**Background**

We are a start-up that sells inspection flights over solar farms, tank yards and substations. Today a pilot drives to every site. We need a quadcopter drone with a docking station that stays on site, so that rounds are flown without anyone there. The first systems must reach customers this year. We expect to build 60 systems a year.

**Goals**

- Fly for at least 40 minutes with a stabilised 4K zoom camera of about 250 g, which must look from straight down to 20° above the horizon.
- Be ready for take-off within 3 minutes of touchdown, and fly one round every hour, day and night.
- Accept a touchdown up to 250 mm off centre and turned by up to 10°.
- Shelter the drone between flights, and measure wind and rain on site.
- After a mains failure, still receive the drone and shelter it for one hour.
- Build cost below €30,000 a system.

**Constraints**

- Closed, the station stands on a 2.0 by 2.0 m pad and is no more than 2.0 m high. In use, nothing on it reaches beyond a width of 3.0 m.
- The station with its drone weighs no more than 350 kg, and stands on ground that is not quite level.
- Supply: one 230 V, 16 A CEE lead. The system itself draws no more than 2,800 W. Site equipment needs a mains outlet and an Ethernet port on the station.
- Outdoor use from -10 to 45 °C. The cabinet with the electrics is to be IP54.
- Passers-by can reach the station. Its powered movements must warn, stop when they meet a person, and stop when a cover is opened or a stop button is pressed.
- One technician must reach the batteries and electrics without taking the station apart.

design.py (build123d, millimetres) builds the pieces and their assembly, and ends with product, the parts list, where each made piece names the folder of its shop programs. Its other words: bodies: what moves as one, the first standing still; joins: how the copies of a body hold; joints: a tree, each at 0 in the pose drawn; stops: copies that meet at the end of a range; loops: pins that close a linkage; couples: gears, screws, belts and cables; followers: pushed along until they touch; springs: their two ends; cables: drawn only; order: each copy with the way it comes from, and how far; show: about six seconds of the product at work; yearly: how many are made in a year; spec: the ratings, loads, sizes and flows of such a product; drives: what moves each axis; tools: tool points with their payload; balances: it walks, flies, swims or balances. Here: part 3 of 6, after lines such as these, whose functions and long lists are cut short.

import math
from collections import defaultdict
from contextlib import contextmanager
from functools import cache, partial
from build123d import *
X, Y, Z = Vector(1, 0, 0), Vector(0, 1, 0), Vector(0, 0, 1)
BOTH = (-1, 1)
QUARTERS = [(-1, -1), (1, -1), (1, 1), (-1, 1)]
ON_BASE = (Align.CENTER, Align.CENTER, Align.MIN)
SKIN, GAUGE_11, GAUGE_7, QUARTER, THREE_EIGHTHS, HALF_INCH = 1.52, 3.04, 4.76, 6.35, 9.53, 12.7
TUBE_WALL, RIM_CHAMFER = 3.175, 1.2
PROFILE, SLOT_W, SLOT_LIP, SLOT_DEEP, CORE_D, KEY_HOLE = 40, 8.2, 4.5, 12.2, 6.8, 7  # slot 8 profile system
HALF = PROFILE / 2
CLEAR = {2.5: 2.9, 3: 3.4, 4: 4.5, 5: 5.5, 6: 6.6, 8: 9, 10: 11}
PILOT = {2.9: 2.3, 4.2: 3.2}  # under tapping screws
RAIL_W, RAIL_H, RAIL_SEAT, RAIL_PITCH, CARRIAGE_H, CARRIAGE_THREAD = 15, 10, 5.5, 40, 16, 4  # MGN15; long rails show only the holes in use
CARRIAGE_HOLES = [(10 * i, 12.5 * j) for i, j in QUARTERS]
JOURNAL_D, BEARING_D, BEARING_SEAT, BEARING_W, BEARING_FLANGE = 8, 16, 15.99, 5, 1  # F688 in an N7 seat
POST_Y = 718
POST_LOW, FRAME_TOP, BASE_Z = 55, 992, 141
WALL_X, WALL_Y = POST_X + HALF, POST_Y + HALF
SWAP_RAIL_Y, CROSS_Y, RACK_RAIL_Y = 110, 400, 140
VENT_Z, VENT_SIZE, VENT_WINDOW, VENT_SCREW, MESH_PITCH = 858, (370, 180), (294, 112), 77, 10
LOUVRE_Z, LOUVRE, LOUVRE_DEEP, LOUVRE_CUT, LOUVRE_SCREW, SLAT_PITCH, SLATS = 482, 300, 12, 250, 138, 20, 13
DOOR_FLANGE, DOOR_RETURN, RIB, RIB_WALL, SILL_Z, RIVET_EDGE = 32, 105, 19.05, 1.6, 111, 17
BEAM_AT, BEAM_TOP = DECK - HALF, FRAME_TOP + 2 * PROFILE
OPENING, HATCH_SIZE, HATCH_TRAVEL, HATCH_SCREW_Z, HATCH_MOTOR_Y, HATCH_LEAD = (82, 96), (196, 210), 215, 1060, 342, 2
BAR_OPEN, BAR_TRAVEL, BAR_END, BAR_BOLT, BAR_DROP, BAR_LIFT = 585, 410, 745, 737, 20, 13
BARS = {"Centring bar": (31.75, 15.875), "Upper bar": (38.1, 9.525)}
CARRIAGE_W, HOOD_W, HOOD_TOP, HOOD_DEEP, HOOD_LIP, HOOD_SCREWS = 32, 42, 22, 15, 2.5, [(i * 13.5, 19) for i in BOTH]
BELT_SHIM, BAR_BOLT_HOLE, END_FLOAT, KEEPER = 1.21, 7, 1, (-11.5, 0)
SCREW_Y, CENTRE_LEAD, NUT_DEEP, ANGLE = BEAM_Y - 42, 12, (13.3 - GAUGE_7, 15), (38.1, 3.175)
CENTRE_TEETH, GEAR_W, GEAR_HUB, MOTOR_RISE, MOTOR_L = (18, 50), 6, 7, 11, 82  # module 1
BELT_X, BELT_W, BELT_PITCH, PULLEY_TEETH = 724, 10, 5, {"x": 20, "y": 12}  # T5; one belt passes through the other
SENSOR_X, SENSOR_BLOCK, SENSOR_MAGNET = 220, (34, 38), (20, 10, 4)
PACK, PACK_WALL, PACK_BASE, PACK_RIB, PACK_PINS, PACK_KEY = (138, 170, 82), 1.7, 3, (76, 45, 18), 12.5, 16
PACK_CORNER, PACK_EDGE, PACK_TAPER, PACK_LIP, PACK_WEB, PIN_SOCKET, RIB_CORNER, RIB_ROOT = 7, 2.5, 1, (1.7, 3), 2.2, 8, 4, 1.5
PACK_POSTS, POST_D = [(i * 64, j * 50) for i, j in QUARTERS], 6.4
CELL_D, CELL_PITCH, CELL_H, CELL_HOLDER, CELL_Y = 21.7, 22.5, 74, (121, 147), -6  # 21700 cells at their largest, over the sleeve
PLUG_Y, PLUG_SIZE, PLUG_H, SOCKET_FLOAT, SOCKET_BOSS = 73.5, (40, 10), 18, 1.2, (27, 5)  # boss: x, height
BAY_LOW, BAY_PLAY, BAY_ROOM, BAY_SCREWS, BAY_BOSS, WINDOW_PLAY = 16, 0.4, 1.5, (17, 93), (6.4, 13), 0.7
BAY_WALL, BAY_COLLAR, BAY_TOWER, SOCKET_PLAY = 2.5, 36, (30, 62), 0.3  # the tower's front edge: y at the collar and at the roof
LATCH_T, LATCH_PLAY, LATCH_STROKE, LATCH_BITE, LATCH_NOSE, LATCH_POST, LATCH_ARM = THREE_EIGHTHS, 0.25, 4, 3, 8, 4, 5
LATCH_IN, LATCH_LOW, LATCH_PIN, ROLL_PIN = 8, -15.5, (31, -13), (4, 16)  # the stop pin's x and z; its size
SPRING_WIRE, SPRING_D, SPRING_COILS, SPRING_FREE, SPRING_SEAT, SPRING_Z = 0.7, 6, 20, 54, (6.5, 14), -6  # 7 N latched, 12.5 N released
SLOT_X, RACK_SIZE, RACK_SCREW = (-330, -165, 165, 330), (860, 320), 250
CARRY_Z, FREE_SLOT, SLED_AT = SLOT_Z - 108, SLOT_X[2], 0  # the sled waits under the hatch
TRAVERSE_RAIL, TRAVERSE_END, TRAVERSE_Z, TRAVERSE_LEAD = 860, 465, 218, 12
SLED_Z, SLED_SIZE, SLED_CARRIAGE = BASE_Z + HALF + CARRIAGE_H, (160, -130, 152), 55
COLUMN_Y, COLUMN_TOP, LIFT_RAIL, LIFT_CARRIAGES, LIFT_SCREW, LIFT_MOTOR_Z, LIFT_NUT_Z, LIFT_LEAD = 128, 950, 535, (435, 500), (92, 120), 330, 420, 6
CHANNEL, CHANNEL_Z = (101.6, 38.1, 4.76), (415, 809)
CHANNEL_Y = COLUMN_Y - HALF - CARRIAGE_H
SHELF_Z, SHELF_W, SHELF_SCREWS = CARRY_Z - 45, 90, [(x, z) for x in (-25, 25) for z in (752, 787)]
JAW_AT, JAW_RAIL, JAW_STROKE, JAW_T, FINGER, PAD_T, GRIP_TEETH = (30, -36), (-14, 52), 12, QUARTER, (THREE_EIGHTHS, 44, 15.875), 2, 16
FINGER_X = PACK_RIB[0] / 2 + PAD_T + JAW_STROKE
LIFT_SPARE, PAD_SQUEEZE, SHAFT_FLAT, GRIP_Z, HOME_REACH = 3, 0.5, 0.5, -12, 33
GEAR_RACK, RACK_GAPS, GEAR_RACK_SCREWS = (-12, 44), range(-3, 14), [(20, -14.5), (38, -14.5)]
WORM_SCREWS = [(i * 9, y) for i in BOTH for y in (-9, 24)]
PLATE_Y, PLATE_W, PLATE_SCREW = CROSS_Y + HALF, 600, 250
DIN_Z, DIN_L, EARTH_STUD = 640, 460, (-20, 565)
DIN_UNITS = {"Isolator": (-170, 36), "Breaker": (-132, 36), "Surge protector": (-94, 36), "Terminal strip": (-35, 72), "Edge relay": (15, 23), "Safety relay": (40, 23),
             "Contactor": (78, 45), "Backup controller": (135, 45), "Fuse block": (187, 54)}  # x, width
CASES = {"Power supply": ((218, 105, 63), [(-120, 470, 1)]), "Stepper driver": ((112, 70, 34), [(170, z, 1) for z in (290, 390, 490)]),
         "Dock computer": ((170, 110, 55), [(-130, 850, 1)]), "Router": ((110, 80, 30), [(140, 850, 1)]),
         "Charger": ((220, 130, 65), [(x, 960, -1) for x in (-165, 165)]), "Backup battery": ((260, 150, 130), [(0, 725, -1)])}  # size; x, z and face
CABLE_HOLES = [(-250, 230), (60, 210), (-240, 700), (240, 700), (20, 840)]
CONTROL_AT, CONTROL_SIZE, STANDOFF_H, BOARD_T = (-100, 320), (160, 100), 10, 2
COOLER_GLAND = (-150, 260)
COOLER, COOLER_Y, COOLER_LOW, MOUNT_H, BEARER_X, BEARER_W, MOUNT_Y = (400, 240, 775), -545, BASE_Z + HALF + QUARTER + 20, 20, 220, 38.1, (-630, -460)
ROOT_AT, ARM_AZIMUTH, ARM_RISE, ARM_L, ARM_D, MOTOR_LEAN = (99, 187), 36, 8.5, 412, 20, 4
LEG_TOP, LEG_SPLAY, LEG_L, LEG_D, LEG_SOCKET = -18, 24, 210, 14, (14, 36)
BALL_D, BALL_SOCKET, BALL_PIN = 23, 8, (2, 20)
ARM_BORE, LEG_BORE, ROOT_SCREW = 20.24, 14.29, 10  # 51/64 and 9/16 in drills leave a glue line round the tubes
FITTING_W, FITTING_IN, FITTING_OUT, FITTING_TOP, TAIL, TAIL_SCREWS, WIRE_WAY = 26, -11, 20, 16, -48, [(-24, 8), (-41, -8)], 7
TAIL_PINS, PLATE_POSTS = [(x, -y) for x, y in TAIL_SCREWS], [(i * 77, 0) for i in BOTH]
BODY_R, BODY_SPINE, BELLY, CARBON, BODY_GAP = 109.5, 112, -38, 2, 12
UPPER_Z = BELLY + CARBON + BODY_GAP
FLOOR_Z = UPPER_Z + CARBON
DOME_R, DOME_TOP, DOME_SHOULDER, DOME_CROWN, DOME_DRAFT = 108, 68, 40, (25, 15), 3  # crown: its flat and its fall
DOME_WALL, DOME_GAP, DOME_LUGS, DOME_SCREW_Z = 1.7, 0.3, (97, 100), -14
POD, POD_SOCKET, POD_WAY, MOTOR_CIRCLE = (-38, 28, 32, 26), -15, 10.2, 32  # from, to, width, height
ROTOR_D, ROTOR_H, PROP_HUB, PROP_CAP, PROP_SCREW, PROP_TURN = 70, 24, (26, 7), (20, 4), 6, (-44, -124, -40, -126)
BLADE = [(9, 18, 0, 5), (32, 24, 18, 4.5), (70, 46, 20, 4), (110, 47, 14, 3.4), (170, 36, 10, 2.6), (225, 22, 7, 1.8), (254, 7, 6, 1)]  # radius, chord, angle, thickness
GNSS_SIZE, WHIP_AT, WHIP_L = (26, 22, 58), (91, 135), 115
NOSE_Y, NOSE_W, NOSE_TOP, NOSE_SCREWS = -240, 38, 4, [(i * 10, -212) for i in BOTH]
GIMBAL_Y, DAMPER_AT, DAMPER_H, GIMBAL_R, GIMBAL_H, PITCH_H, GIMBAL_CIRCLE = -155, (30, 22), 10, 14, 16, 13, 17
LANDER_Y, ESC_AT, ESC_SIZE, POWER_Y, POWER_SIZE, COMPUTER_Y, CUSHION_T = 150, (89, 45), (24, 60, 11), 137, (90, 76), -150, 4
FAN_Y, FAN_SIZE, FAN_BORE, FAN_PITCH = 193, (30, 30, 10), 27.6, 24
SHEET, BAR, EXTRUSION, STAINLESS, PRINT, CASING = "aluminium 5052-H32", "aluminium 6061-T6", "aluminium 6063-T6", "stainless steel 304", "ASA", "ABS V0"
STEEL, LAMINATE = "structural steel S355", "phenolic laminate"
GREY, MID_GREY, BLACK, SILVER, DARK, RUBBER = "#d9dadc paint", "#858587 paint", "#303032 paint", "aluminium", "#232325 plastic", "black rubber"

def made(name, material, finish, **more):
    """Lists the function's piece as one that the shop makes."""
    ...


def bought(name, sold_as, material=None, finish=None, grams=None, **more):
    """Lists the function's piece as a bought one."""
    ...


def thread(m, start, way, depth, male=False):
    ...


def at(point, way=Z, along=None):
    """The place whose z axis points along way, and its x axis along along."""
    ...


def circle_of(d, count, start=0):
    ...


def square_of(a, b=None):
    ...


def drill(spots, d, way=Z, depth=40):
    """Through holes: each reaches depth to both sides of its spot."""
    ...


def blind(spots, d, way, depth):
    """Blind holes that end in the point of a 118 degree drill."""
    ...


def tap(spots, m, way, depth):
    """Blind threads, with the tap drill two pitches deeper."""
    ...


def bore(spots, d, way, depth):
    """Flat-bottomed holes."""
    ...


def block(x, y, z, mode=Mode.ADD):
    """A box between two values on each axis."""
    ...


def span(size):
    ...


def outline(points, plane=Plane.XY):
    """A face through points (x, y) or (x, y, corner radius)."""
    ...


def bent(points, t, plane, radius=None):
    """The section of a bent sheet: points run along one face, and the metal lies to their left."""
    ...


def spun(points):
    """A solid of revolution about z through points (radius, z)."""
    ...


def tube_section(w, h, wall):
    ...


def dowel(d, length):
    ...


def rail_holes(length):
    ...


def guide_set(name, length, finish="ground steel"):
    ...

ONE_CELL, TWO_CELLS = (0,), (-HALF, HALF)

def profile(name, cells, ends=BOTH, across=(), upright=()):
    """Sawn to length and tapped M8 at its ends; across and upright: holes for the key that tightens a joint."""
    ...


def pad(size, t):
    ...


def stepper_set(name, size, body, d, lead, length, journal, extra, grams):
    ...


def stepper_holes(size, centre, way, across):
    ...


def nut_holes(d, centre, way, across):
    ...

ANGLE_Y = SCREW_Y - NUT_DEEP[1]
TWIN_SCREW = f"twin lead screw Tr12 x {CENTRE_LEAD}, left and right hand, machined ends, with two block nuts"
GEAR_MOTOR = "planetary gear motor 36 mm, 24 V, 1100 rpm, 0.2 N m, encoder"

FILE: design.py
@bought("Block nut", TWIN_SCREW, "acetal (POM)", DARK, 32)
def make_block_nut():
    with BuildPart() as piece:
        block(span(32), span(32), (-NUT_DEEP[0], NUT_DEEP[1]))
        drill([(0, 0)], 12.1, X)
        drill(CARRIAGE_HOLES, CLEAR[3])
    return piece.part


@made("Bar angle", EXTRUSION, BLACK)
def make_bar_angle():
    leg, wall = ANGLE
    with BuildPart() as piece:
        extrude(outline([(0, 0), (leg, 0), (leg, wall), (wall, wall), (wall, leg), (0, leg)], Plane.YZ), CARRIAGE_W / 2, both=True)
        drill([(x, 0, BAR_DROP + z) for x, z in CARRIAGE_HOLES], CLEAR[3], Y, 5)
        drill([(0, ANGLE_Y - BAR_BOLT)], BAR_BOLT_HOLE, Z, 5)  # oversize, for the shims' range
    return piece.part


def push_bar(name):
    with BuildPart() as piece:
        extrude(Plane.XZ * tube_section(*BARS[name], RIB_WALL), BAR_END, both=True)
        drill([(0, j * BAR_BOLT) for j in BOTH], CLEAR[5])
    return piece.part


@made("Centring bar", EXTRUSION, "#3c3c3e paint")
def make_centring_bar():
    return push_bar("Centring bar")


@made("Upper bar", EXTRUSION, "#3c3c3e paint")
def make_upper_bar():
    """Flat, so that it lies within the height of the beams."""
    return push_bar("Upper bar")


def make_spacer(length):
    return spun([(2.65, 0), (5, 0), (5, length), (2.65, length)])


for spacer, length in (("Bar spacer", BAR_LIFT), ("Crush sleeve", 12.4), ("Short sleeve", 6)):
    bought(spacer, f"aluminium spacer 10 x 5.3 x {length}", "aluminium", SILVER, 0.15 * length)(partial(make_spacer, length))


@bought("Bar sensor", "Hall position sensor 24 V in flat housing, switching at 3 mT at its upper end, IP67", "polyamide", DARK, 18)
def make_bar_sensor():
    with BuildPart() as piece:
        with BuildSketch():
            with Locations((0, 10 - SENSOR_BLOCK[1] / 2)):
                RectangleRounded(*SENSOR_BLOCK, 5)
        extrude(amount=9)
        drill([(0, 0)], CLEAR[4])
    return piece.part


@bought("Bar magnet", "block magnet {} x {} x {}, N42H".format(*SENSOR_MAGNET), "NdFeB", "nickel", 6)
def make_bar_magnet():
    with BuildPart() as piece:
        Box(*SENSOR_MAGNET, align=ON_BASE)
    return piece.part


@bought("Centring motor", GEAR_MOTOR, "steel", BLACK, 360, threads=[thread(3, (x, y, 0), -Z, 8) for x, y in circle_of(28, 4, 60)])
def make_centring_motor():
    with BuildPart() as piece:
        add(spun([(3.05, 2), (9, 2), (9, 0), (18, 0), (18, -30), (16, -30), (16, -42), (17, -42), (17, -MOTOR_L, 2), (0, -MOTOR_L), (0, -10), (3.05, -10)]))
        bore(circle_of(28, 4, 60), 3, -Z, 8)
    return piece.part


@bought("Centring motor shaft", GEAR_MOTOR, "steel", "ground steel", 8)
def make_centring_motor_shaft():
    return spun([(0, -9.8), (2.99, -9.8), (2.99, 24), (2.5, 24.5), (0, 24.5)])


def gear(teeth, hub_d, bore_d, m):
    """A module 1 spur gear, 20 degrees, with 0.1 backlash; its hub takes a set screw."""
    pitch, base = teeth / 2, teeth / 2 * math.cos(math.radians(20))
    involute = lambda r: math.tan(a := math.acos(min(base / r, 1))) - a
    flank = lambda r, k, side: (X * r).rotate(Axis.Z, 360 * k / teeth + side * math.degrees((math.pi / 2 - 0.1) / teeth + involute(pitch) - involute(r)))
    root, tip = pitch - 1.25, pitch + 1
    with BuildPart() as piece:
        with BuildSketch(Plane.XY.offset(GEAR_HUB)):
            with BuildLine():
                for k in range(teeth):
                    for side in BOTH:
                        ThreePointArc(*[flank(r, k, side) for r in (root, pitch, tip)])
                    Line(flank(tip, k, -1), flank(tip, k, 1))
                    Line(flank(root, k, 1), flank(root, k + 1, -1))
            make_face()
        extrude(amount=GEAR_W)
        Cylinder(hub_d / 2, GEAR_HUB, align=ON_BASE)
        drill([(0, 0)], bore_d)
        bore([(0, 0, GEAR_HUB / 2)], m, X, hub_d)
    return piece.part


GEARS = {"Centring pinion": (CENTRE_TEETH[0], 15, 6, 3), "Centring wheel": (CENTRE_TEETH[1], 18, JOURNAL_D + 0.02, 4), "Gripper pinion": (GRIP_TEETH, 13, 6, 3)}  # teeth, hub, bore, set screw


@made("Centring pinion", "brass C360", "brass")
def make_centring_pinion():
    return gear(*GEARS["Centring pinion"])


@made("Centring wheel", BAR, "black anodised aluminium")
def make_centring_wheel():
    return gear(*GEARS["Centring wheel"])


def pitch_radius(teeth):
    return teeth * BELT_PITCH / 2 / math.pi


def make_pulley(teeth):
    r, face = pitch_radius(teeth) - 0.42, BELT_W / 2 + 1
    with BuildPart() as piece:
        with BuildSketch():
            Circle(r)
            with PolarLocations(r - 0.6, teeth):
                Trapezoid(3.2, 2, 66, rotation=90, mode=Mode.SUBTRACT)
        extrude(amount=face, both=True)
        for low in (-face - 1.5, face):
            with Locations((0, 0, low)):
                Cylinder(r + 2, 1.5, align=ON_BASE)
        with Locations((0, 0, face + 1.5)):
            Cylinder(9, 6, align=ON_BASE)
        drill([(0, 0)], JOURNAL_D + 0.02)
        bore([(0, 0, face + 4.5)], 4, X, 12)
    return piece.part


def make_belt(teeth):
    """Stretched by 2 mm as fitted. Its teeth are left off."""
    land = pitch_radius(teeth) - 0.42
    with BuildPart() as piece:
        with BuildSketch():
            SlotCenterToCenter(2 * SCREW_Y, 2 * land + 2.4)
            SlotCenterToCenter(2 * SCREW_Y, 2 * land, mode=Mode.SUBTRACT)
        extrude(amount=BELT_W / 2, both=True)
    return piece.part


for count in PULLEY_TEETH.values():
    bought(f"Pulley {count}T", f"flanged T5 pulley, {count} teeth, for a 10 mm belt, bore 8, slim hub", "aluminium 6061", BLACK, 1.4 * count, threads=[thread(4, (9, 0, BELT_W / 2 + 5.5), -X, 5)])(partial(make_pulley, count))
    bought(f"Belt {count}T", f"timing belt T5, 10 wide, joined endless, {(4 * SCREW_Y // BELT_PITCH + count) * BELT_PITCH:.0f} long", "rubber", RUBBER, 70, flexible=True)(partial(make_belt, count))


# ================================================================ packs and bays
PACK_X, PACK_Y, PACK_H = PACK[0] / 2, PACK[1] / 2, PACK[2]
BAY_TOP, PACK_LEAN = PACK_H + BAY_ROOM + BAY_WALL, math.tan(math.radians(PACK_TAPER))
LATCH_TIP, LATCH_WAY = PACK_X + WINDOW_PLAY + LATCH_BITE, LATCH_T + 2 * LATCH_PLAY
LATCH_BACK = PACK_X - LATCH_PLAY - LATCH_POST
SPRING_L = 2 * (LATCH_IN + SPRING_SEAT[1]) + 0.6 * (SPRING_SEAT[0] - SPRING_D)
# x, diameter and reach of the pins: guides meet first, then power, and the data pin last
BLADES = [(-15.5, 3, 14), (-8, 4, 10), (0, 2, 4), (8, 4, 10), (15.5, 3, 14)]
SOCKET_SCREWS, SOCKET_TOP, BOARD_CASE_TOP = [(i * SOCKET_BOSS[0], PLUG_Y) for i in BOTH], BAY_TOP + SOCKET_BOSS[1], 52


def pack_plan(grow, z=0):
    """Two cut corners key the pack: the wrong way round, it stops at the bay's mouth."""
    x, y, r, key = PACK_X + grow, PACK_Y + grow, PACK_CORNER + grow, PACK_KEY + grow * (2 - math.sqrt(2))
    side = [(x, -y, r), (x, y - key, r), (x - key, y, r)]
    return outline(side + [(-u, v, r) for u, v, r in side[::-1]], Plane.XY.offset(z))


def pack_form(grow, low, top):
    """The pack's tapered outside between two heights, grown all round."""
    with BuildPart() as form:
        extrude(pack_plan(grow - (low - PACK_BASE) * PACK_LEAN, low), top - low, taper=PACK_TAPER)
        chamfer(form.edges().group_by(Axis.Z)[-1], PACK_EDGE + 0.6 * grow)
    return form.part


def roof_window(size, play, top):
    block(span(size[0] + 2 * play), (PLUG_Y - size[1] / 2 - play, PLUG_Y + size[1] / 2 + play), (top - BAY_WALL, top), Mode.SUBTRACT)


@made("Pack shell", CASING, DARK)
def make_pack_shell():
    """Its bevelled top leads it into the bay; four posts take the base's screws."""
    with BuildPart() as piece:
        add(pack_form(0, PACK_BASE, PACK_H))
        add(pack_form(-PACK_WALL, PACK_BASE, PACK_H - PACK_WALL), mode=Mode.SUBTRACT)
        for x, y in PACK_POSTS:  # each runs out into the wall
            inner, wall = math.copysign(abs(x) - POST_D / 2, x), math.copysign(PACK_X - 1, x)
            extrude(outline([(inner, PACK_BASE), (wall, PACK_BASE), (wall, PACK_BASE + 26), (inner, PACK_BASE + 14)], Plane.XZ.offset(-y)), POST_D / 2, both=True)
        blind([(*spot, PACK_BASE) for spot in PACK_POSTS], PILOT[2.9], Z, 12)
        block(span(PACK[0]), span(LATCH_WAY), (PACK_BASE, BAY_LOW + LATCH_NOSE + 0.5), Mode.SUBTRACT)
        roof_window(PLUG_SIZE, 0.1, PACK_H)
    return piece.part


PIN_SOCKETS = [(x, y, GRIP_Z) for x, y in square_of(PACK_RIB[0] / 2, PACK_PINS)]
STOP_PINS = [(i * LATCH_PIN[0], 0, LATCH_PIN[1]) for i in BOTH]


@made("Pack base", CASING, DARK)
def make_pack_base():
    """Its lip locates the shell. The frame underneath guides the latches, and the gripper's pins enter it from both sides."""
    (w, deep, high), inset, inner = PACK_RIB, PACK_WALL + 0.2, LATCH_WAY / 2 + PACK_WEB
    with BuildPart() as piece:
        extrude(pack_plan(0), PACK_BASE)
        with BuildSketch():
            RectangleRounded(w, deep, RIB_CORNER)
        extrude(amount=-high)
        fillet(piece.faces().filter_by(Plane.XY).sort_by(Axis.Z)[1].inner_wires()[0].edges(), RIB_ROOT)
        extrude(pack_plan(-inset, PACK_BASE), PACK_LIP[1], taper=PACK_TAPER)
        extrude(pack_plan(-inset - PACK_LIP[0], PACK_BASE), PACK_LIP[1], mode=Mode.SUBTRACT)
        with BuildSketch(Plane.XY.offset(-high)):
            with Locations(*[(0, j * (deep / 2 - PACK_WEB + inner) / 2) for j in BOTH]):
                RectangleRounded(w - 2 * PACK_WEB, deep / 2 - PACK_WEB - inner, RIB_CORNER - PACK_WEB)
            Rectangle(PACK[0], LATCH_WAY)
        extrude(amount=high, mode=Mode.SUBTRACT)
        for i in BOTH:
            block((i * (LATCH_BACK - LATCH_STROKE - LATCH_PLAY), i * PACK_X), span(LATCH_WAY), (0, PACK_BASE), Mode.SUBTRACT)
        for y, gap in [(0, LATCH_WAY + 2)] + [(y, POST_D + 1) for x, y in PACK_POSTS if x > 0]:
            block(span(PACK[0]), (y - gap / 2, y + gap / 2), (PACK_BASE, PACK_BASE + PACK_LIP[1]), Mode.SUBTRACT)
        drill(PACK_POSTS, CLEAR[3])
        drill(PIN_SOCKETS, PIN_SOCKET, X, 3)
        drill(STOP_PINS, ROLL_PIN[0], Y)
    return piece.part

@made("Pack latch", BAR, "black anodised aluminium")
def make_pack_latch():
    """Its wedge-shaped nose stands on the plate under the bay. The closing jaw pushes it in once the pins carry the pack,
    so the lift meets only the connector's 20 N, half the weight of the empty drone."""
    (pin_x, pin_z), r, top, button = LATCH_PIN, ROLL_PIN[0] / 2, -LATCH_PLAY, PACK_RIB[0] / 2 + LATCH_STROKE
    near, far, roof = pin_x - r, pin_x + r + LATCH_STROKE, pin_z + r + 0.1
    post, nose = LATCH_BACK + LATCH_POST, BAY_LOW + LATCH_NOSE
    with BuildPart() as piece:
        extrude(outline([(LATCH_IN, LATCH_LOW, 1), (near, LATCH_LOW), (near, roof), (far, roof), (far, LATCH_LOW), (button, LATCH_LOW, 1), (button, top - LATCH_ARM, 1),
                         (post, top - LATCH_ARM, 3), (post, BAY_LOW), (LATCH_TIP, BAY_LOW), (LATCH_TIP, BAY_LOW + 1.8), (post, nose), (LATCH_BACK, nose),
                         (LATCH_BACK, top), (LATCH_IN, top, 1)], Plane.XZ), LATCH_T / 2, both=True)
        blind([(LATCH_IN, 0, SPRING_Z)], SPRING_SEAT[0], X, SPRING_SEAT[1])
    return piece.part


@made("Latch spring", STAINLESS, "stainless steel")
def make_latch_spring():
    r = SPRING_D / 2
    return spun([(r - SPRING_WIRE, 0), (r, 0), (r, SPRING_L), (r - SPRING_WIRE, SPRING_L)])


@bought("Cell block", "lithium-ion cell block 12S3P, 36 x 21700, 43 V 17.4 Ah, with 80 A fuse, thermistor and protection board with pre-charge", "lithium cells", "#2f7d4f plastic", 2560)
def make_cell_block():
    """Its output stays off until the data pin closes, and then rises through the pre-charge resistor. The shrink wrap is left off."""
    rows, back = CELL_PITCH * math.sin(math.radians(60)), (CELL_HOLDER[1] / 2 - 1, PLUG_Y - CELL_Y + PLUG_SIZE[1] / 2)
    with BuildPart() as piece:
        with Locations(*[((i - 2.5) * rows, (j - 2.75 + i % 2 / 2) * CELL_PITCH) for i in range(6) for j in range(6)]):
            Cylinder(CELL_D / 2, CELL_H, align=ON_BASE)
        for low in (0, CELL_H - 6):
            block(span(CELL_HOLDER[0]), span(CELL_HOLDER[1]), (low, low + 6))
        block(span(100), back, (0, BOARD_CASE_TOP - PACK_BASE))  # protection board in its case
        block(span(PLUG_SIZE[0]), back, (0, PACK_H - PLUG_H - PACK_BASE))  # seat of the plug
    return piece.part


@bought("Pack plug", "blind-mate battery connector 60 A with data contact, pack side", "PBT", DARK, 14)
def make_pack_plug():
    with BuildPart() as piece:
        deep = (PLUG_Y - PLUG_SIZE[1] / 2, PLUG_Y + PLUG_SIZE[1] / 2)
        block(span(PLUG_SIZE[0]), deep, (PACK_H - PLUG_H, PACK_H))
        block(span(PLUG_SIZE[0] + 8), deep, (PACK_H - PACK_WALL - 2, PACK_H - PACK_WALL))
        for x, d, reach in BLADES:
            with Locations((x, PLUG_Y, PACK_H)):
                CounterSinkHole(d / 2, d / 2 + 1, reach + 2, 60)
    return piece.part


SOCKET, SOCKET_BODY = "floating blind-mate battery connector 60 A with guide pins and late data contact, 20 N to mate, bay side", (36, 8)
SOCKET_REAR = PLUG_Y + SOCKET_BODY[1] / 2 + 2


@bought("Bay socket", SOCKET, "PBT", DARK, 16)
def make_bay_socket():
    """Floats between the bay's roof and its frame."""
    with BuildPart() as piece:
        with Locations((0, PLUG_Y, BAY_TOP - BAY_WALL)):
            Box(*SOCKET_BODY, BAY_WALL, align=ON_BASE)
        with Locations((0, PLUG_Y, BAY_TOP)):
            Box(SOCKET_BODY[0] + 8, SOCKET_BODY[1] + 4, SOCKET_BOSS[1] - SOCKET_PLAY, align=ON_BASE)
        for x, d, reach in BLADES:
            with Locations((x, PLUG_Y, PACK_H - reach)):
                add(spun([(0, 0), (0.2 * d, 0), (d / 2 - 0.02, 0.6 * d), (d / 2 - 0.02, reach + BAY_ROOM), (0, reach + BAY_ROOM)]))
    return piece.part


@bought("Socket frame", SOCKET, "stainless steel", "stainless steel", 9)
def make_socket_frame():
    with BuildPart() as piece:
        with Locations((0, PLUG_Y, SOCKET_TOP)):
            add(pad((2 * SOCKET_BOSS[0] + 8, PLUG_SIZE[1]), 2))
        drill([(*spot, SOCKET_TOP) for spot in SOCKET_SCREWS], 3.2)
    return piece.part


@made("Bay", CASING, DARK)
def make_bay():
    """The same in the drone and in each charging slot: a collar guides the pack, a tower carries the socket, and cooling air reaches the rest."""
    (boss_d, boss_h), feet = BAY_BOSS, [(x, y, BAY_LOW) for x, y in square_of(*BAY_SCREWS)]
    with BuildPart() as piece:
        add(pack_form(BAY_PLAY + BAY_WALL, BAY_LOW, BAY_TOP))
        with BuildSketch(Plane.XY.offset(BAY_LOW)):
            with Locations(*[(i * BAY_SCREWS[0], 0) for i in BOTH]):
                SlotCenterToCenter(2 * BAY_SCREWS[1], boss_d, rotation=90)
        extrude(amount=boss_h)
        with Locations(*[(*spot, BAY_TOP) for spot in SOCKET_SCREWS]):
            Cylinder(boss_d / 2, SOCKET_BOSS[1], align=ON_BASE)
        add(pack_form(BAY_PLAY, BAY_LOW, BAY_TOP - BAY_WALL), mode=Mode.SUBTRACT)
        extrude(outline([(-PACK[1], BAY_COLLAR), (BAY_TOWER[0], BAY_COLLAR, 10), (BAY_TOWER[1], PACK_H - PACK_EDGE), (BAY_TOWER[1], BAY_TOP), (-PACK[1], BAY_TOP)], Plane.YZ), PACK[0], both=True, mode=Mode.SUBTRACT)
        block(span(2 * PACK[0]), span(LATCH_T + 2), (BAY_LOW, BAY_LOW + LATCH_NOSE + BAY_ROOM), Mode.SUBTRACT)
        roof_window(SOCKET_BODY, SOCKET_FLOAT, BAY_TOP)
        drill(feet, PILOT[2.9], Z, boss_h)
        drill([(*spot, BAY_TOP) for spot in SOCKET_SCREWS], PILOT[2.9], Z, SOCKET_BOSS[1])
    return piece.part


def pack_window(spots):
    with BuildSketch() as window:
        with Locations(*spots):
            add(pack_plan(WINDOW_PLAY))
    return window.sketch


@made("Rack plate", SHEET, SILVER)
def make_rack_plate():
    with BuildPart() as piece:
        with BuildSketch():
            RectangleRounded(*RACK_SIZE, 8)
            RectangleRounded(2 * OPENING[0] - 4, 2 * OPENING[1] + 8, 8, mode=Mode.SUBTRACT)
        extrude(amount=GAUGE_11)
        extrude(pack_window([(x, 0) for x in SLOT_X]), GAUGE_11, mode=Mode.SUBTRACT)
        drill([(x + u, v) for x in SLOT_X for u, v in square_of(*BAY_SCREWS)], CLEAR[3])
        drill(square_of(RACK_SCREW, RACK_RAIL_Y), CLEAR[5])
    return piece.part


# ================================================================ swapper; x = 0 is the middle of the sled
guide_set("Traverse", TRAVERSE_RAIL)
guide_set("Lift", LIFT_RAIL)
guide_set("Jaw", JAW_RAIL[1] - JAW_RAIL[0])
stepper_set("Traverse", 23, 76, 12, TRAVERSE_LEAD, 2 * TRAVERSE_END - BEARING_FLANGE - END_FLOAT + GAUGE_7, 7, "1.9 N m, 3 A, absolute encoder", 1150)
stepper_set("Lift", 23, 115, 12, LIFT_LEAD, COLUMN_TOP - LIFT_MOTOR_Z - BEARING_FLANGE - END_FLOAT, 7, "1.9 N m, 3 A, absolute encoder, power-off brake", 1600)
SLED_TOP, RAIL_TOP = SLED_Z + THREE_EIGHTHS, BASE_Z + HALF
SLED_CARRIAGES = square_of(SLED_CARRIAGE, SWAP_RAIL_Y)
SLED_NUT_SCREWS, LIFT_NUT_SCREWS, LIFT_MOTOR_SCREWS = [(-30, j * 18) for j in BOTH], [(72, z) for z in (447, 497)], (358, 382)
BRACKET_SCREW = TRAVERSE_END + 36


@bought("Home switch", "inductive proximity switch 24 V, 5 mm range on aluminium, for slot 8 profile", "polyamide", DARK, 15)
def make_home_switch():
    """Senses at its far end; a rib keys it in the profile's slot."""
    with BuildPart() as piece:
        block(span(18), (-8, HOME_REACH), (0, 8))
        block(span(18), span(SLOT_W - 0.2), (-1.5, 0))
        drill([(0, 0)], CLEAR[4])
    return piece.part


@made("Sled", BAR, SILVER)
def make_sled():
    with BuildPart() as piece:
        extrude(outline([(i * SLED_SIZE[0] / 2, SLED_SIZE[1 + (j > 0)], 5) for i, j in QUARTERS]), THREE_EIGHTHS, Z)
        drill([(x + u, y + v) for x, y in SLED_CARRIAGES for u, v in CARRIAGE_HOLES], CLEAR[3])
        drill([(x, COLUMN_Y) for x in TWO_CELLS], CLEAR[8])
        drill(SLED_NUT_SCREWS, 5)
    return piece.part


def traverse_bracket():
    with BuildPart() as piece:
        extrude(bent([(TRAVERSE_END, TRAVERSE_Z + 33), (TRAVERSE_END, RAIL_TOP), (TRAVERSE_END + 52, RAIL_TOP)], GAUGE_7, Plane.XZ), SWAP_RAIL_Y + 15, both=True)
        drill([(BRACKET_SCREW, j * SWAP_RAIL_Y, RAIL_TOP) for j in BOTH], CLEAR[6], Z, 8)
    return piece.part


@made("Traverse motor bracket", SHEET, SILVER)
def make_traverse_motor_bracket():
    with BuildPart() as piece:
        add(traverse_bracket())
        stepper_holes(23, (TRAVERSE_END, 0, TRAVERSE_Z), X, Y)
    return piece.part


@made("Traverse end bracket", SHEET, SILVER)
def make_traverse_end_bracket():
    with BuildPart() as piece:
        add(traverse_bracket())
        drill([(TRAVERSE_END, 0, TRAVERSE_Z)], BEARING_SEAT, X, 10)
    return piece.part


@made("Sled nut bracket", SHEET, SILVER)
def make_sled_nut_bracket():
    with BuildPart() as piece:
        extrude(bent([(-42, SLED_TOP), (0, SLED_TOP), (0, TRAVERSE_Z + 19)], GAUGE_7, Plane.XZ), 28, both=True)
        nut_holes(12, (0, 0, TRAVERSE_Z), X, Y)
        drill([(*spot, SLED_TOP) for spot in SLED_NUT_SCREWS], CLEAR[5], Z, 8)
    return piece.part


@made("Lift column", EXTRUSION, SILVER)
def make_lift_column():
    return profile("Lift column", TWO_CELLS)


@made("Column cap", BAR, SILVER)
def make_column_cap():
    with BuildPart() as piece:
        extrude(outline([(-PROFILE, COLUMN_Y - HALF - 2, 3), (LIFT_SCREW[0] + 15, COLUMN_Y - HALF - 2, 12), (LIFT_SCREW[0] + 15, COLUMN_Y + HALF, 20), (-PROFILE, COLUMN_Y + HALF, 3)]), THREE_EIGHTHS, Z)
        drill([(x, COLUMN_Y) for x in TWO_CELLS], CLEAR[8])
        drill([LIFT_SCREW], BEARING_SEAT)
    return piece.part


@made("Lift motor bracket", SHEET, SILVER)
def make_lift_motor_bracket():
    with BuildPart() as piece:
        section = bent([(PROFILE, LIFT_MOTOR_SCREWS[1] + 12), (PROFILE, LIFT_MOTOR_Z), (LIFT_SCREW[0] + 33, LIFT_MOTOR_Z)], GAUGE_7, Plane.XZ.offset(-LIFT_SCREW[1]))
        extrude(section, 33, both=True)
        stepper_holes(23, (*LIFT_SCREW, LIFT_MOTOR_Z), Z, X)
        drill([(PROFILE, COLUMN_Y, z) for z in LIFT_MOTOR_SCREWS], CLEAR[6], X, 8)
    return piece.part


@made("Lift nut bracket", SHEET, SILVER)
def make_lift_nut_bracket():
    side = CHANNEL[0] / 2
    with BuildPart() as piece:
        section = bent([(side, LIFT_NUT_SCREWS[1][1] + 10), (side, LIFT_NUT_Z), (LIFT_SCREW[0] + 19, LIFT_NUT_Z)], GAUGE_7, Plane.XZ.offset(-60))
        extrude(section, LIFT_SCREW[1] + 22 - 60, Y)
        nut_holes(12, (*LIFT_SCREW, LIFT_NUT_Z), Z, Y)
        drill([(side, y, z) for y, z in LIFT_NUT_SCREWS], CLEAR[5], X, 8)
    return piece.part


@made("Lift mast", EXTRUSION, SILVER)
def make_lift_mast():
    """A channel whose back lies on the carriages."""
    w, h, wall = CHANNEL
    with BuildPart() as piece:
        block(span(w), (0, h), CHANNEL_Z)
        block(span(w - 2 * wall), (wall, h), CHANNEL_Z, Mode.SUBTRACT)
        drill([(x + v, 0, z + u) for x in TWO_CELLS for z in LIFT_CARRIAGES for u, v in CARRIAGE_HOLES], CLEAR[3], Y, 6)
        drill([(x, 0, z) for x, z in SHELF_SCREWS], 4, Y, 6)
        drill([(-w / 2, CHANNEL_Y - y, z) for y, z in LIFT_NUT_SCREWS], CLEAR[5], X, 6)
    return piece.part


JAW_RAIL_SCREWS = [(sum(JAW_RAIL) / 2 + x, JAW_AT[1]) for x in rail_holes(JAW_RAIL[1] - JAW_RAIL[0])]
JAW_SCREWS = [(JAW_AT[0] + u, JAW_AT[1] + v) for u, v in CARRIAGE_HOLES]
FINGER_SCREWS = [(FINGER_X + FINGER[0] / 2, j * (FINGER[1] / 2 - 4.5)) for j in BOTH]
JAW_Z, JAW_PIN_Z = SHELF_Z + CARRIAGE_H, CARRY_Z + GRIP_Z - SHELF_Z - CARRIAGE_H
WORM_MOTOR, RACK_BAR = "self-locking worm gear motor with encoder, 24 V, 10 rpm, 1 N m", (HALF_INCH, QUARTER)


@made("Gripper shelf", SHEET, SILVER)
def make_gripper_shelf():
    back = CHANNEL_Y - CHANNEL[2]
    with BuildPart() as piece:
        extrude(bent([(back, SHELF_SCREWS[0][1] - 12), (back, SHELF_Z), (-54, SHELF_Z)], QUARTER, Plane.YZ), SHELF_W / 2, both=True)
        drill([(x, back, z) for x, z in SHELF_SCREWS], CLEAR[4], Y, 8)
        drill([(0, 0, SHELF_Z)], 9, Z, 8)
        drill([(*spot, SHELF_Z) for spot in WORM_SCREWS], CLEAR[3], Z, 8)
        drill([(i * x, i * y, SHELF_Z) for x, y in JAW_RAIL_SCREWS for i in BOTH], 3, Z, 8)
    return piece.part


@bought("Gripper motor", WORM_MOTOR, "zinc and steel", "zinc steel", 155, threads=[thread(3, (*spot, 0), -Z, 6) for spot in WORM_SCREWS])
def make_gripper_motor():
    with BuildPart() as piece:
        block(span(32), (-15, 31), (-25, 0))
        with Locations(at((0, 31, -12.6), Y)):
            Cylinder(12.2, 31, align=ON_BASE)
        bore(WORM_SCREWS, 3, -Z, 6)
        bore([(0, 0)], 6.1, -Z, 15)
    return piece.part


@bought("Gripper motor shaft", WORM_MOTOR, "steel", "ground steel", 8)
def make_gripper_motor_shaft():
    with BuildPart() as piece:
        add(spun([(0, -14.8), (2.99, -14.8), (2.99, 21), (2.5, 21.5), (0, 21.5)]))
        block((2.99 - SHAFT_FLAT, 4), span(8), (7, 22), Mode.SUBTRACT)
    return piece.part


@made("Gripper pinion", "brass C360", "brass")
def make_gripper_pinion():
    return gear(*GEARS["Gripper pinion"])


@made("Jaw rack", STAINLESS, "stainless steel")
def make_jaw_rack():
    line, slope = -GRIP_TEETH / 2, math.tan(math.radians(20))
    with BuildPart() as piece:
        block(GEAR_RACK, (line + 1 - RACK_BAR[0], line + 1), (-RACK_BAR[1], 0))
        with BuildSketch():
            with Locations(*[(k * math.pi, line) for k in RACK_GAPS]):
                Polygon((1.25 * slope - math.pi / 4, -1.25), (math.pi / 4 - 1.25 * slope, -1.25), (math.pi / 4 + slope, 1), (-math.pi / 4 - slope, 1), align=None)
        extrude(amount=-RACK_BAR[1], mode=Mode.SUBTRACT)
        drill(GEAR_RACK_SCREWS, 3)
    return piece.part


@made("Jaw", BAR, BLACK)
def make_jaw():
    wide, out, heel = FINGER[1], FINGER_X + FINGER[0], JAW_AT[0] - 16
    with BuildPart() as piece:
        extrude(outline([(heel, JAW_AT[1] - 17, 2), (out, JAW_AT[1] - 17, 2), (out, wide / 2, 2), (FINGER_X - 6, wide / 2, 2), (FINGER_X - 6, -9, 7), (heel, -9, 2)]), JAW_T, Z)
        drill(JAW_SCREWS + GEAR_RACK_SCREWS + FINGER_SCREWS, CLEAR[3])
    return piece.part


@made("Jaw finger", BAR, BLACK)
def make_jaw_finger():
    thick, wide, high = FINGER
    with BuildPart() as piece:
        block((FINGER_X, FINGER_X + thick), span(wide), (JAW_T, JAW_T + high))
        drill([(FINGER_X, j * PACK_PINS, JAW_PIN_Z) for j in BOTH], 5, X)
        tap([(*spot, JAW_T) for spot in FINGER_SCREWS], 3, Z, 9)
    return piece.part


@made("Jaw pad", "rubber NBR", RUBBER)
def make_jaw_pad():
    with BuildPart() as piece:
        add(pad((FINGER[1] - 4, 10), PAD_T))
        drill([(j * PACK_PINS, 0) for j in BOTH], 5.2)
    return piece.part


@bought("Jaw pin", "ISO2338 5x16")
def make_jaw_pin():
    return dowel(5, 16)


# ================================================================ electrics and climate
CONTROL_HOLES = square_of(CONTROL_SIZE[0] / 2 - 5, CONTROL_SIZE[1] / 2 - 5)
DIN_SCREWS = [(i * (DIN_L / 2 - 8), DIN_Z) for i in BOTH]
PLATE_SCREWS = [(i * PLATE_SCREW, z) for i in BOTH for z in (BASE_Z, BEAM_TOP - HALF)]


def ears(size, x, z):
    return [(x + i * (size[0] / 2 + 7), z) for i in BOTH]


@made("Mounting plate", "galvanised steel DX51D", "zinc steel")
def make_mounting_plate():
    with BuildPart() as piece:
        section = bent([(-PLATE_W / 2, 20), (-PLATE_W / 2, 0), (PLATE_W / 2, 0), (PLATE_W / 2, 20)], SKIN, Plane.XZ.offset(HALF - BASE_Z - 2))
        extrude(section, BEAM_TOP - BASE_Z + HALF - 4, Y)
        drill(PLATE_SCREWS + [EARTH_STUD], CLEAR[6], Z, 3)
        drill(DIN_SCREWS + [spot for size, spots in CASES.values() for x, z, _ in spots for spot in ears(size, x, z)], PILOT[4.2], Z, 3)
        drill([(CONTROL_AT[0] + u, CONTROL_AT[1] + v) for u, v in CONTROL_HOLES], CLEAR[3], Z, 3)
        drill(CABLE_HOLES, 50, Z, 3)
    return piece.part


@bought("Grommet", "open rubber grommet, 50 hole", "rubber", RUBBER, 8)
def make_grommet():
    return spun([(22, -1.5), (26, -1.5), (26, 0), (25, 0), (25, SKIN), (28, SKIN), (28, SKIN + 2), (22, SKIN + 2)])


@bought("DIN rail", f"DIN rail 35 x 7.5, {DIN_L} long", "mild steel", "zinc steel", 130)
def make_din_rail():
    side = [(13.5, 0), (13.5, 6.5), (17.5, 6.5), (17.5, 7.5), (12.5, 7.5), (12.5, 1)]
    with BuildPart() as piece:
        extrude(outline(side + [(-y, z) for y, z in side[::-1]], Plane.YZ), DIN_L / 2, both=True)
        drill([(x, 0) for x, _ in DIN_SCREWS], CLEAR[4])
    return piece.part


def make_din_unit(width):
    side = [(42, 3), (42, 50), (22.5, 50), (22.5, 68), (6, 68), (4, 74)]
    with BuildPart() as piece:
        extrude(outline(side + [(-y, z) for y, z in side[::-1]], Plane.YZ), width / 2, both=True)
        block(span(width), span(35), (6.5, 7.5), Mode.SUBTRACT)
        block(span(width), span(34), (0, 7), Mode.SUBTRACT)
    return piece.part


def make_case(size):
    """A finned housing with a mounting ear at each end."""
    w, h, deep = size
    with BuildPart() as piece:
        Box(w, h, deep, align=ON_BASE)
        block(span(w + 28), span(h / 2), (0, 2))
        with Locations((0, 0, deep)), GridLocations(w / 8, 1, 7, 1):
            Box(w / 20, h, 8, mode=Mode.SUBTRACT)
        drill(ears(size, 0, 0), CLEAR[4])
    return piece.part


for unit, sold_as, grams in (("Isolator", "DIN isolator switch, 2 pole, 230 V 25 A", 150), ("Breaker", "DIN residual-current breaker with overload, 230 V 16 A, 30 mA", 200),
                             ("Surge protector", "DIN surge protector type 2, 230 V", 220), ("Terminal strip", "DIN terminal blocks with fuses and earth terminals, 12 way, 20 A", 180),
                             ("Safety relay", "DIN two-channel safety relay, 24 V 2 W", 190), ("Contactor", "DIN contactor 24 V coil, 32 A DC, force-guided", 330),
                             ("Edge relay", "DIN safety-edge relay, two 8k2 inputs, 24 V 3 W", 170), ("Backup controller", "DIN DC backup controller 24 V 25 A", 450),
                             ("Fuse block", "DIN fuse distribution block 24 V, two feeds, 12 fuses of 1 to 10 A", 160)):
    bought(unit, sold_as, "polyamide", "#e0c020 plastic" if unit.endswith("relay") else "light grey plastic", grams)(partial(make_din_unit, DIN_UNITS[unit][1]))
for unit, sold_as, finish, grams in (("Power supply", "enclosed power supply 230 V to 24 V, 600 W, with fuse", SILVER, 1500), ("Stepper driver", "closed-loop stepper driver 24 V 4 A, with brake output and RS-485", BLACK, 280),
                                     ("Dock computer", "fanless industrial computer 24 V 30 W", BLACK, 1300), ("Router", "cellular router with drone radio link, 24 V 8 W", MID_GREY, 350),
                                     ("Charger", "two-channel lithium charger 230 V to 50.4 V, 700 W, with fuse and CAN", SILVER, 2300),
                                     ("Backup battery", "LiFePO4 battery 24 V 20 Ah with fuse, protection board and thermistor", BLACK, 4800)):
    bought(unit, sold_as, "aluminium", finish, grams)(partial(make_case, CASES[unit][0]))


def bare_board(size, holes):
    with BuildPart() as piece:
        add(pad(size, BOARD_T))
        drill(holes, 3.2)
    return piece.part


@made("Control board", "FR4", "green plastic")
def make_control_board():
    return bare_board(CONTROL_SIZE, CONTROL_HOLES)


@made("Cooler bearer", BAR, SILVER)
def make_cooler_bearer():
    with BuildPart() as piece:
        block(span(BEARER_W), (2 - WALL_Y, HALF - CROSS_Y), (0, QUARTER))
        drill([(0, -y) for y in (POST_Y, CROSS_Y)], CLEAR[6])
        drill([(0, y) for y in MOUNT_Y], 6)
    return piece.part


@bought("Cooler mount", "rubber buffer 30 x 20, M6 stud and tapped hole", "rubber NR", RUBBER, 32, threads=[thread(6, (0, 0, 0), -Z, 6, True), thread(6, (0, 0, MOUNT_H), -Z, 8)])
def make_cooler_mount():
    return spun([(0, -6), (3, -6), (3, 0), (15, 0), (15, MOUNT_H), (3, MOUNT_H), (3, MOUNT_H - 8), (0, MOUNT_H - 8)])


@bought("Climate unit", "enclosure air conditioner with heater, 230 V 550 W, 1000 W cooling, thermostat and thermal cut-out", "galvanised steel", "#77777a paint", 21000)
def make_climate_unit():
    """Outside air comes in by the lower duct and leaves by the upper one; the cabinet's air passes the grilles at the back."""
    w, deep, high = COOLER
    front, back = COOLER_Y - deep / 2, COOLER_Y + deep / 2
    with BuildPart() as piece:
        block(span(w), (front, back), (COOLER_LOW, COOLER_LOW + high))
        for y in MOUNT_Y:
            block(span(2 * BEARER_X + 30), (y - 18, y + 18), (COOLER_LOW, COOLER_LOW + 3))
        for z, (wide, tall) in ((VENT_Z, (VENT_WINDOW[0] + 12, VENT_WINDOW[1] + 12)), (LOUVRE_Z, (LOUVRE_CUT + 6, LOUVRE_CUT + 20))):
            block(span(wide), (0.5 - WALL_Y, front), (z - tall / 2, z + tall / 2))
            block(span(wide - 4), (-WALL_Y, front + 70), (z - tall / 2 + 2, z + tall / 2 - 2), Mode.SUBTRACT)
            with Locations(at((0, back, z), -Y, X)), GridLocations(1, 16, 1, 7):
                Box(w - 120, 8, 20, mode=Mode.SUBTRACT)
        block(span(190), (15 - WALL_Y, front + 70), (VENT_Z - VENT_WINDOW[1] / 2 - 5, VENT_Z - 8))  # blower housing
        with Locations(at((COOLER_GLAND[0], back, COOLER_GLAND[1]), Y)):
            Cylinder(10, 18, align=ON_BASE)  # cable gland
            Cylinder(4, 18, align=ON_BASE, mode=Mode.SUBTRACT)
        drill([(i * BEARER_X, y, COOLER_LOW) for i in BOTH for y in MOUNT_Y], CLEAR[6], Z, 5)
    return piece.part


# ================================================================ drone: frame
CORNERS = [Pos(i * ROOT_AT[0], j * ROOT_AT[1]) * Rot(0, 0, math.degrees(math.atan2(j * math.sin(math.radians(ARM_AZIMUTH)), i * math.cos(math.radians(ARM_AZIMUTH))))) for i, j in QUARTERS]
ARM_WAY, LEG_WAY = X.rotate(Axis.Y, -ARM_RISE), (-Z).rotate(Axis.Y, -LEG_SPLAY)
ARM_START, POD_GRIP, WAY_X = -2, (POD[0] + POD_SOCKET) / 2, FITTING_IN + 6
TAIL_HOLES = [tuple((corner * Pos(spot)).position)[:2] for corner in CORNERS for spot in TAIL_SCREWS]
PIN_HOLES = [tuple((corner * Pos(spot)).position)[:2] for corner in CORNERS for spot in TAIL_PINS]
LUG_HOLES, END_HOLES = square_of(*DOME_LUGS), NOSE_SCREWS + [(x, -y) for x, y in NOSE_SCREWS]
ESC_HOLES = [(x, y + j * 22) for x, y in square_of(*ESC_AT) for j in BOTH]
POWER_HOLES = square_of(POWER_SIZE[0] / 2 - 5, POWER_SIZE[1] / 2 - 5)
DAMPERS = [(x, GIMBAL_Y + y) for x, y in square_of(*DAMPER_AT)]
COMPUTER_HOLES, LANDER_HOLES = [(i * 32, COMPUTER_Y) for i in BOTH], [(i * 9, LANDER_Y) for i in BOTH]
RISERS = [(i * 58, j * 112) for i, j in QUARTERS] + [(0, -196)]  # holes in the upper plate for cables and for the fan's air
FAN_HOLES = square_of(FAN_PITCH / 2)


def stadium(r):
    with BuildSketch() as plan:
        SlotCenterToCenter(2 * BODY_SPINE, 2 * r, rotation=90)
    return plan.sketch


def centre_plate():
    with BuildPart() as piece:
        extrude(stadium(BODY_R), CARBON)
        extrude(pack_window([(0, 0)]), CARBON, mode=Mode.SUBTRACT)
        drill(TAIL_HOLES + LUG_HOLES + PLATE_POSTS, CLEAR[3])
        drill(PIN_HOLES, ROLL_PIN[0])
    return piece.part


@made("Lower plate", LAMINATE, DARK)
def make_lower_plate():
    with BuildPart() as piece:
        add(centre_plate())
        drill(END_HOLES + LANDER_HOLES, CLEAR[3])
        drill(square_of(*WHIP_AT), 6.2)
        drill(DAMPERS + [(0, GIMBAL_Y), (0, LANDER_Y)], 7)
        with BuildSketch():  # cooling slots
            with Locations(*square_of(89, 45)):
                SlotOverall(56, 9, rotation=90)
            with Locations(*square_of(56, 116), *square_of(56, 102), *[(0, FAN_Y + y) for y in (-13, -2, 9)]):
                SlotOverall(36, 7)
        extrude(amount=CARBON, mode=Mode.SUBTRACT)
    return piece.part


@made("Upper plate", LAMINATE, DARK)
def make_upper_plate():
    with BuildPart() as piece:
        add(centre_plate())
        drill(ESC_HOLES + COMPUTER_HOLES + square_of(*BAY_SCREWS) + [(x, POWER_Y + y) for x, y in POWER_HOLES], CLEAR[3])
        drill([(x, FAN_Y + y) for x, y in FAN_HOLES], CLEAR[3])
        drill(RISERS, 16)
        drill([(0, FAN_Y)], FAN_BORE)
    return piece.part


def rim_strip(keep_x, keep_y, bosses):
    """The black band between the plates, from one root fitting to the next."""
    with BuildPart() as piece:
        extrude(stadium(BODY_R), BODY_GAP)
        extrude(stadium(BODY_R - 3), BODY_GAP, mode=Mode.SUBTRACT)
        with Locations(*CORNERS):
            Box(100, FITTING_W + 0.6, 40, mode=Mode.SUBTRACT)
        block(keep_x, keep_y, (0, BODY_GAP), Mode.INTERSECT)
        for x, y in bosses:
            out = Vector(x, y - max(-BODY_SPINE, min(BODY_SPINE, y)))
            with Locations(at((x, y), Z, out)):
                Cylinder(4, BODY_GAP, align=ON_BASE)
                block((0, BODY_R - 1.5 - out.length), span(5), (0, BODY_GAP))
    return piece.part


@made("Side strip", PRINT, DARK)
def make_side_strip():
    holes = [spot for spot in LUG_HOLES if spot[0] > 0]
    with BuildPart() as piece:
        add(rim_strip((ROOT_AT[0] - 12, 200), span(2 * ROOT_AT[1] - 14), holes))
        drill(holes, CLEAR[3])
    return piece.part


@made("End strip", PRINT, DARK)
def make_end_strip():
    with BuildPart() as piece:
        add(rim_strip(span(2 * ROOT_AT[0] - 24), (-300, 7 - ROOT_AT[1]), NOSE_SCREWS))
        drill(NOSE_SCREWS, PILOT[2.9])
        drill([(0, -BODY_SPINE - BODY_R, BODY_GAP / 2)], 4, Y, 6)
    return piece.part


def fitting_outline():
    mouth, across = Z * LEG_TOP + LEG_WAY * LEG_SOCKET[1], X.rotate(Axis.Y, -LEG_SPLAY) * (LEG_D / 2 + 3.5)
    low, outer, inner = BELLY + CARBON, mouth + across, mouth - across
    slope = math.tan(math.radians(LEG_SPLAY))
    return [(TAIL, low, 2), (inner.X - (low - inner.Z) * slope, low, 3.5), (inner.X, inner.Z, 2), (outer.X, outer.Z, 2), (FITTING_OUT, outer.Z + (outer.X - FITTING_OUT) / slope, 10),
            (FITTING_OUT, FITTING_TOP, 2.5), (FITTING_IN, FITTING_TOP, 12), (FITTING_IN, UPPER_Z, 3.4), (TAIL, UPPER_Z, 2)]


@made("Root fitting", BAR, BLACK)
def make_root_fitting():
    """Takes an arm and a leg; its tail is pinned and screwed between the plates, and the motor's wires run through it."""
    low = BELLY + CARBON
    with BuildPart() as piece:
        extrude(outline(fitting_outline(), Plane.XZ), FITTING_W / 2, both=True)
        chamfer([edge for face in piece.faces().filter_by(Axis.Y) for edge in face.edges()], RIM_CHAMFER)
        blind([ARM_WAY * 30], ARM_BORE, -ARM_WAY, 31 - ARM_START)
        blind([Z * LEG_TOP + LEG_WAY * LEG_SOCKET[1]], LEG_BORE, -LEG_WAY, LEG_SOCKET[1] - LEG_SOCKET[0])
        blind([(WAY_X, 0, low - 6)], WIRE_WAY, Z, 7 - low)
        blind([(TAIL, 0, low + BODY_GAP / 2)], WIRE_WAY, X, WAY_X - TAIL)
        drill([(*spot, low) for spot in TAIL_SCREWS], 3, Z, 15)
        drill([(*spot, low) for spot in TAIL_PINS], ROLL_PIN[0], Z, 15)
        drill([ARM_WAY * ROOT_SCREW], 3, Y)
    return piece.part


def carbon_tube(d, length, holes, hole_d):
    r = d / 2
    with BuildPart() as piece:
        add(spun([(r - 1, 0), (r - 0.5, 0), (r, 0.5), (r, length - 0.5), (r - 0.5, length), (r - 1, length)]))
        drill([(0, 0, z) for z in holes], hole_d, X)
    return piece.part


@bought("Arm", f"roll-wrapped carbon fibre tube {ARM_D} x {ARM_D - 2}, cut to length and cross-drilled", "carbon fibre", "#48484a plastic", 36)
def make_arm():
    """Screws in its two parallel holes clock the pod to the root while the glue cures, and back the bond."""
    return carbon_tube(ARM_D, ARM_L + POD_SOCKET - ARM_START, (ROOT_SCREW - ARM_START, ARM_L + POD_GRIP - ARM_START), 3.05)


@bought("Leg", f"roll-wrapped carbon fibre tube {LEG_D} x {LEG_D - 2}, cut to length and cross-drilled", "carbon fibre", "#48484a plastic", 12)
def make_leg():
    return carbon_tube(LEG_D, LEG_L - LEG_SOCKET[0], [LEG_L - LEG_SOCKET[0] - BALL_SOCKET / 2], BALL_PIN[0])


@made("Ball foot", "acetal (POM)", DARK)
def make_ball_foot():
    """Slippery, so that the centring bars can slide and turn the drone on the deck."""
    with BuildPart() as piece:
        Sphere(BALL_D / 2)
        block(span(BALL_D + 1), span(BALL_D + 1), (BALL_SOCKET, BALL_D), Mode.SUBTRACT)
        blind([(0, 0, BALL_SOCKET)], LEG_BORE, -Z, BALL_SOCKET)
        drill([(0, 0, BALL_SOCKET / 2)], BALL_PIN[0], Y)
    return piece.part


def pod_outline():
    start, end, wide, _ = POD
    return outline([(start, -wide / 2, 3), (end, -wide / 2, 9), (end, wide / 2, 9), (start, wide / 2, 3)])


def pod_way(side):
    return X.rotate(Axis.Y, side * (MOTOR_LEAN - ARM_RISE))


def pod(side):
    """The motor stands on top; side is 1 where that is up, -1 where it hangs."""
    way, high = pod_way(side), POD[3]
    with BuildPart() as piece:
        extrude(pod_outline(), high / 2, both=True)
        chamfer(piece.edges().filter_by(Plane.XY), RIM_CHAMFER)
        blind([X * POD_GRIP - way * 20], ARM_BORE, way, 20.5 + POD_SOCKET - POD_GRIP)
        drill(circle_of(MOTOR_CIRCLE, 4, 45), CLEAR[3])
        drill([(POD_GRIP, 0)], 3, Y)
    return piece.part


@made("Front pod", BAR, BLACK)
def make_front_pod():
    with BuildPart() as piece:
        add(pod(1))
        blind([(0, 0, POD[3] / 2)], POD_WAY, -Z, POD[3] / 2 + 3)
        tap([(POD[1], 0)], 8, -X, 9)
        drill([(0, 0)], CORE_D, X, POD[1] - 5)
    return piece.part


@made("Rear pod", BAR, BLACK)
def make_rear_pod():
    with BuildPart() as piece:
        add(pod(-1))
        drill([(0, 0)], POD_WAY)
        bore([(0, 0, -POD[3] / 2)], 12, Z, 8.5)
        blind([(POD[0], 0)], CORE_D, X, -POD[0])
    return piece.part

def dome_body(inset, low=FLOOR_Z + DOME_GAP):
    """The dome's outer or inner form: one section, run along the spine and swung round both ends."""
    top, slope = DOME_TOP - inset, math.tan(math.radians(DOME_DRAFT))
    lean = lambda z: DOME_R - inset - (z - FLOOR_Z) * slope
    edge = top - DOME_CROWN[1]
    half = [(0, low), (lean(low), low), (lean(edge), edge, DOME_SHOULDER - inset), (DOME_CROWN[0], top, 150 - inset), (0, top)]
    with BuildPart() as form:
        extrude(outline(half[1:-1] + [(-x, *rest) for x, *rest in half[-2:0:-1]], Plane.XZ), BODY_SPINE, both=True)
        for j in BOTH:
            revolve(outline([(j * x, *rest) for x, *rest in half], Plane.XZ.offset(-j * BODY_SPINE)), Axis((0, j * BODY_SPINE, 0), Z), 180)
    return form.part


DOME_NORMAL = X.rotate(Axis.Y, -DOME_DRAFT)
DOME_SCREW = Vector(DOME_R - (DOME_SCREW_Z - FLOOR_Z) * math.tan(math.radians(DOME_DRAFT)), DOME_LUGS[1] - 9, DOME_SCREW_Z)
DOME_SCREWS = [(Vector(i * DOME_SCREW.X, j * DOME_LUGS[1] - i * 9, DOME_SCREW.Z), Vector(i * DOME_NORMAL.X, 0, DOME_NORMAL.Z)) for i, j in QUARTERS]


@made("Dome", "PC", "#f2f2f2 plastic")
def make_dome():
    with BuildPart() as piece:
        add(dome_body(0))
        add(dome_body(DOME_WALL, FLOOR_Z - 6), mode=Mode.SUBTRACT)
        for spot, way in DOME_SCREWS:
            drill([spot], CLEAR[3], way, 4)
    return piece.part


@made("Dome lug", PRINT, DARK)
def make_dome_lug():
    foot, high = DOME_R - DOME_WALL - DOME_LUGS[0] - 0.05, 15
    with BuildPart() as piece:
        extrude(outline([(-5, 0), (foot, 0), (foot - high * math.tan(math.radians(DOME_DRAFT)), high), (-5, high)], Plane.XZ.offset(4.5)), 9.5, both=True)
        drill([(0, 0)], PILOT[2.9])
        drill([DOME_SCREW - Vector(*DOME_LUGS, FLOOR_Z)], PILOT[2.9], DOME_NORMAL)
    return piece.part


NOSE_BACK, NOSE_LENS = -BODY_SPINE - BODY_R - 0.3, NOSE_TOP - 17


@made("Nose housing", PRINT, DARK)
def make_nose_housing():
    half, low = NOSE_W / 2, BELLY - 6
    with BuildPart() as piece:
        extrude(outline([(-half, low, 3), (half, low, 3), (half - 1, NOSE_TOP, 12), (1 - half, NOSE_TOP, 12)], Plane.XZ.offset(-NOSE_Y)), NOSE_BACK - NOSE_Y, Y)
        block(span(NOSE_W - 6), (NOSE_BACK, NOSE_SCREWS[0][1] + 6), (low, BELLY))
        drill([(0, NOSE_Y, NOSE_LENS)], 15.2, Y, 20)
        block(span(4), (NOSE_BACK - 7, NOSE_BACK), (BELLY + 4, NOSE_LENS), Mode.SUBTRACT)  # wire way
        drill([(*spot, low) for spot in NOSE_SCREWS], CLEAR[3], Z, 8)
    return piece.part


@bought("Nose camera", "round camera module 15 mm, 5 V 1 W, wide angle", "aluminium", "#1c2148 plastic", 8)
def make_nose_camera():
    return spun([(0, -11), (7.5, -11), (7.5, 0), (8.5, 0), (8.5, 1.5), (5, 1.5), (3, 2.6), (0, 3)])


# ================================================================ drone: propulsion
OUTRUNNER, ROTOR_BOSS = "brushless outrunner motor 6210, 130 KV, 12S, 700 W", 4


@bought("Stator", OUTRUNNER, "aluminium and copper", "copper", 135, threads=[thread(3, (*spot, 0), Z, 5) for spot in circle_of(MOTOR_CIRCLE, 4, 45)])
def make_stator():
    with BuildPart() as piece:
        add(spun([(3.05, 0), (22, 0), (22, 2.5), (19, 6), (31, 6), (31, 16), (3.05, 16)]))
        bore(circle_of(MOTOR_CIRCLE, 4, 45), 3, Z, 5)
    return piece.part


@bought("Rotor", OUTRUNNER, "aluminium and steel", BLACK, 85, threads=[thread(3, (*spot, ROTOR_H), -Z, 6) for spot in circle_of(2 * PROP_SCREW, 2, 90)])
def make_rotor():
    r, top = ROTOR_D / 2, ROTOR_H - ROTOR_BOSS
    with BuildPart() as piece:
        add(spun([(0, 1), (3, 1), (3, 16.5), (31.4, 16.5), (31.4, 3), (r - 1, 3), (r, 4), (r, top, 2), (13, top), (11, ROTOR_H), (2, ROTOR_H), (2, ROTOR_H + 4), (0, ROTOR_H + 4)]))
        drill(circle_of(45, 6), 13, Z, 30)  # cooling holes
        bore([(*spot, ROTOR_H) for spot in circle_of(2 * PROP_SCREW, 2, 90)], 3, -Z, 6)
    return piece.part


def make_propeller(hand):
    """hand 1 turns anticlockwise, seen from above."""
    with BuildPart() as blade:
        for radius, chord, angle, thick in BLADE:
            with BuildSketch(Plane.YZ.offset(radius)):
                with Locations(Rot(0, 0, hand * angle) * Pos(-hand * 0.3 * max(chord - BLADE[0][1], 0), 0)):
                    Ellipse(chord / 2, thick / 2)
        loft()
    with BuildPart() as piece:
        Cylinder(PROP_HUB[0] / 2, PROP_HUB[1])
        with PolarLocations(0, 2):
            add(blade.part)
        drill([(0, 0)], 4.05)
        drill(circle_of(2 * PROP_SCREW, 2, 90), 3.1)
    return piece.part


bought("Left propeller", "carbon propeller 20 x 6.5, anticlockwise", "carbon fibre", DARK, 42)(partial(make_propeller, 1))
bought("Right propeller", "carbon propeller 20 x 6.5, clockwise", "carbon fibre", DARK, 42)(partial(make_propeller, -1))
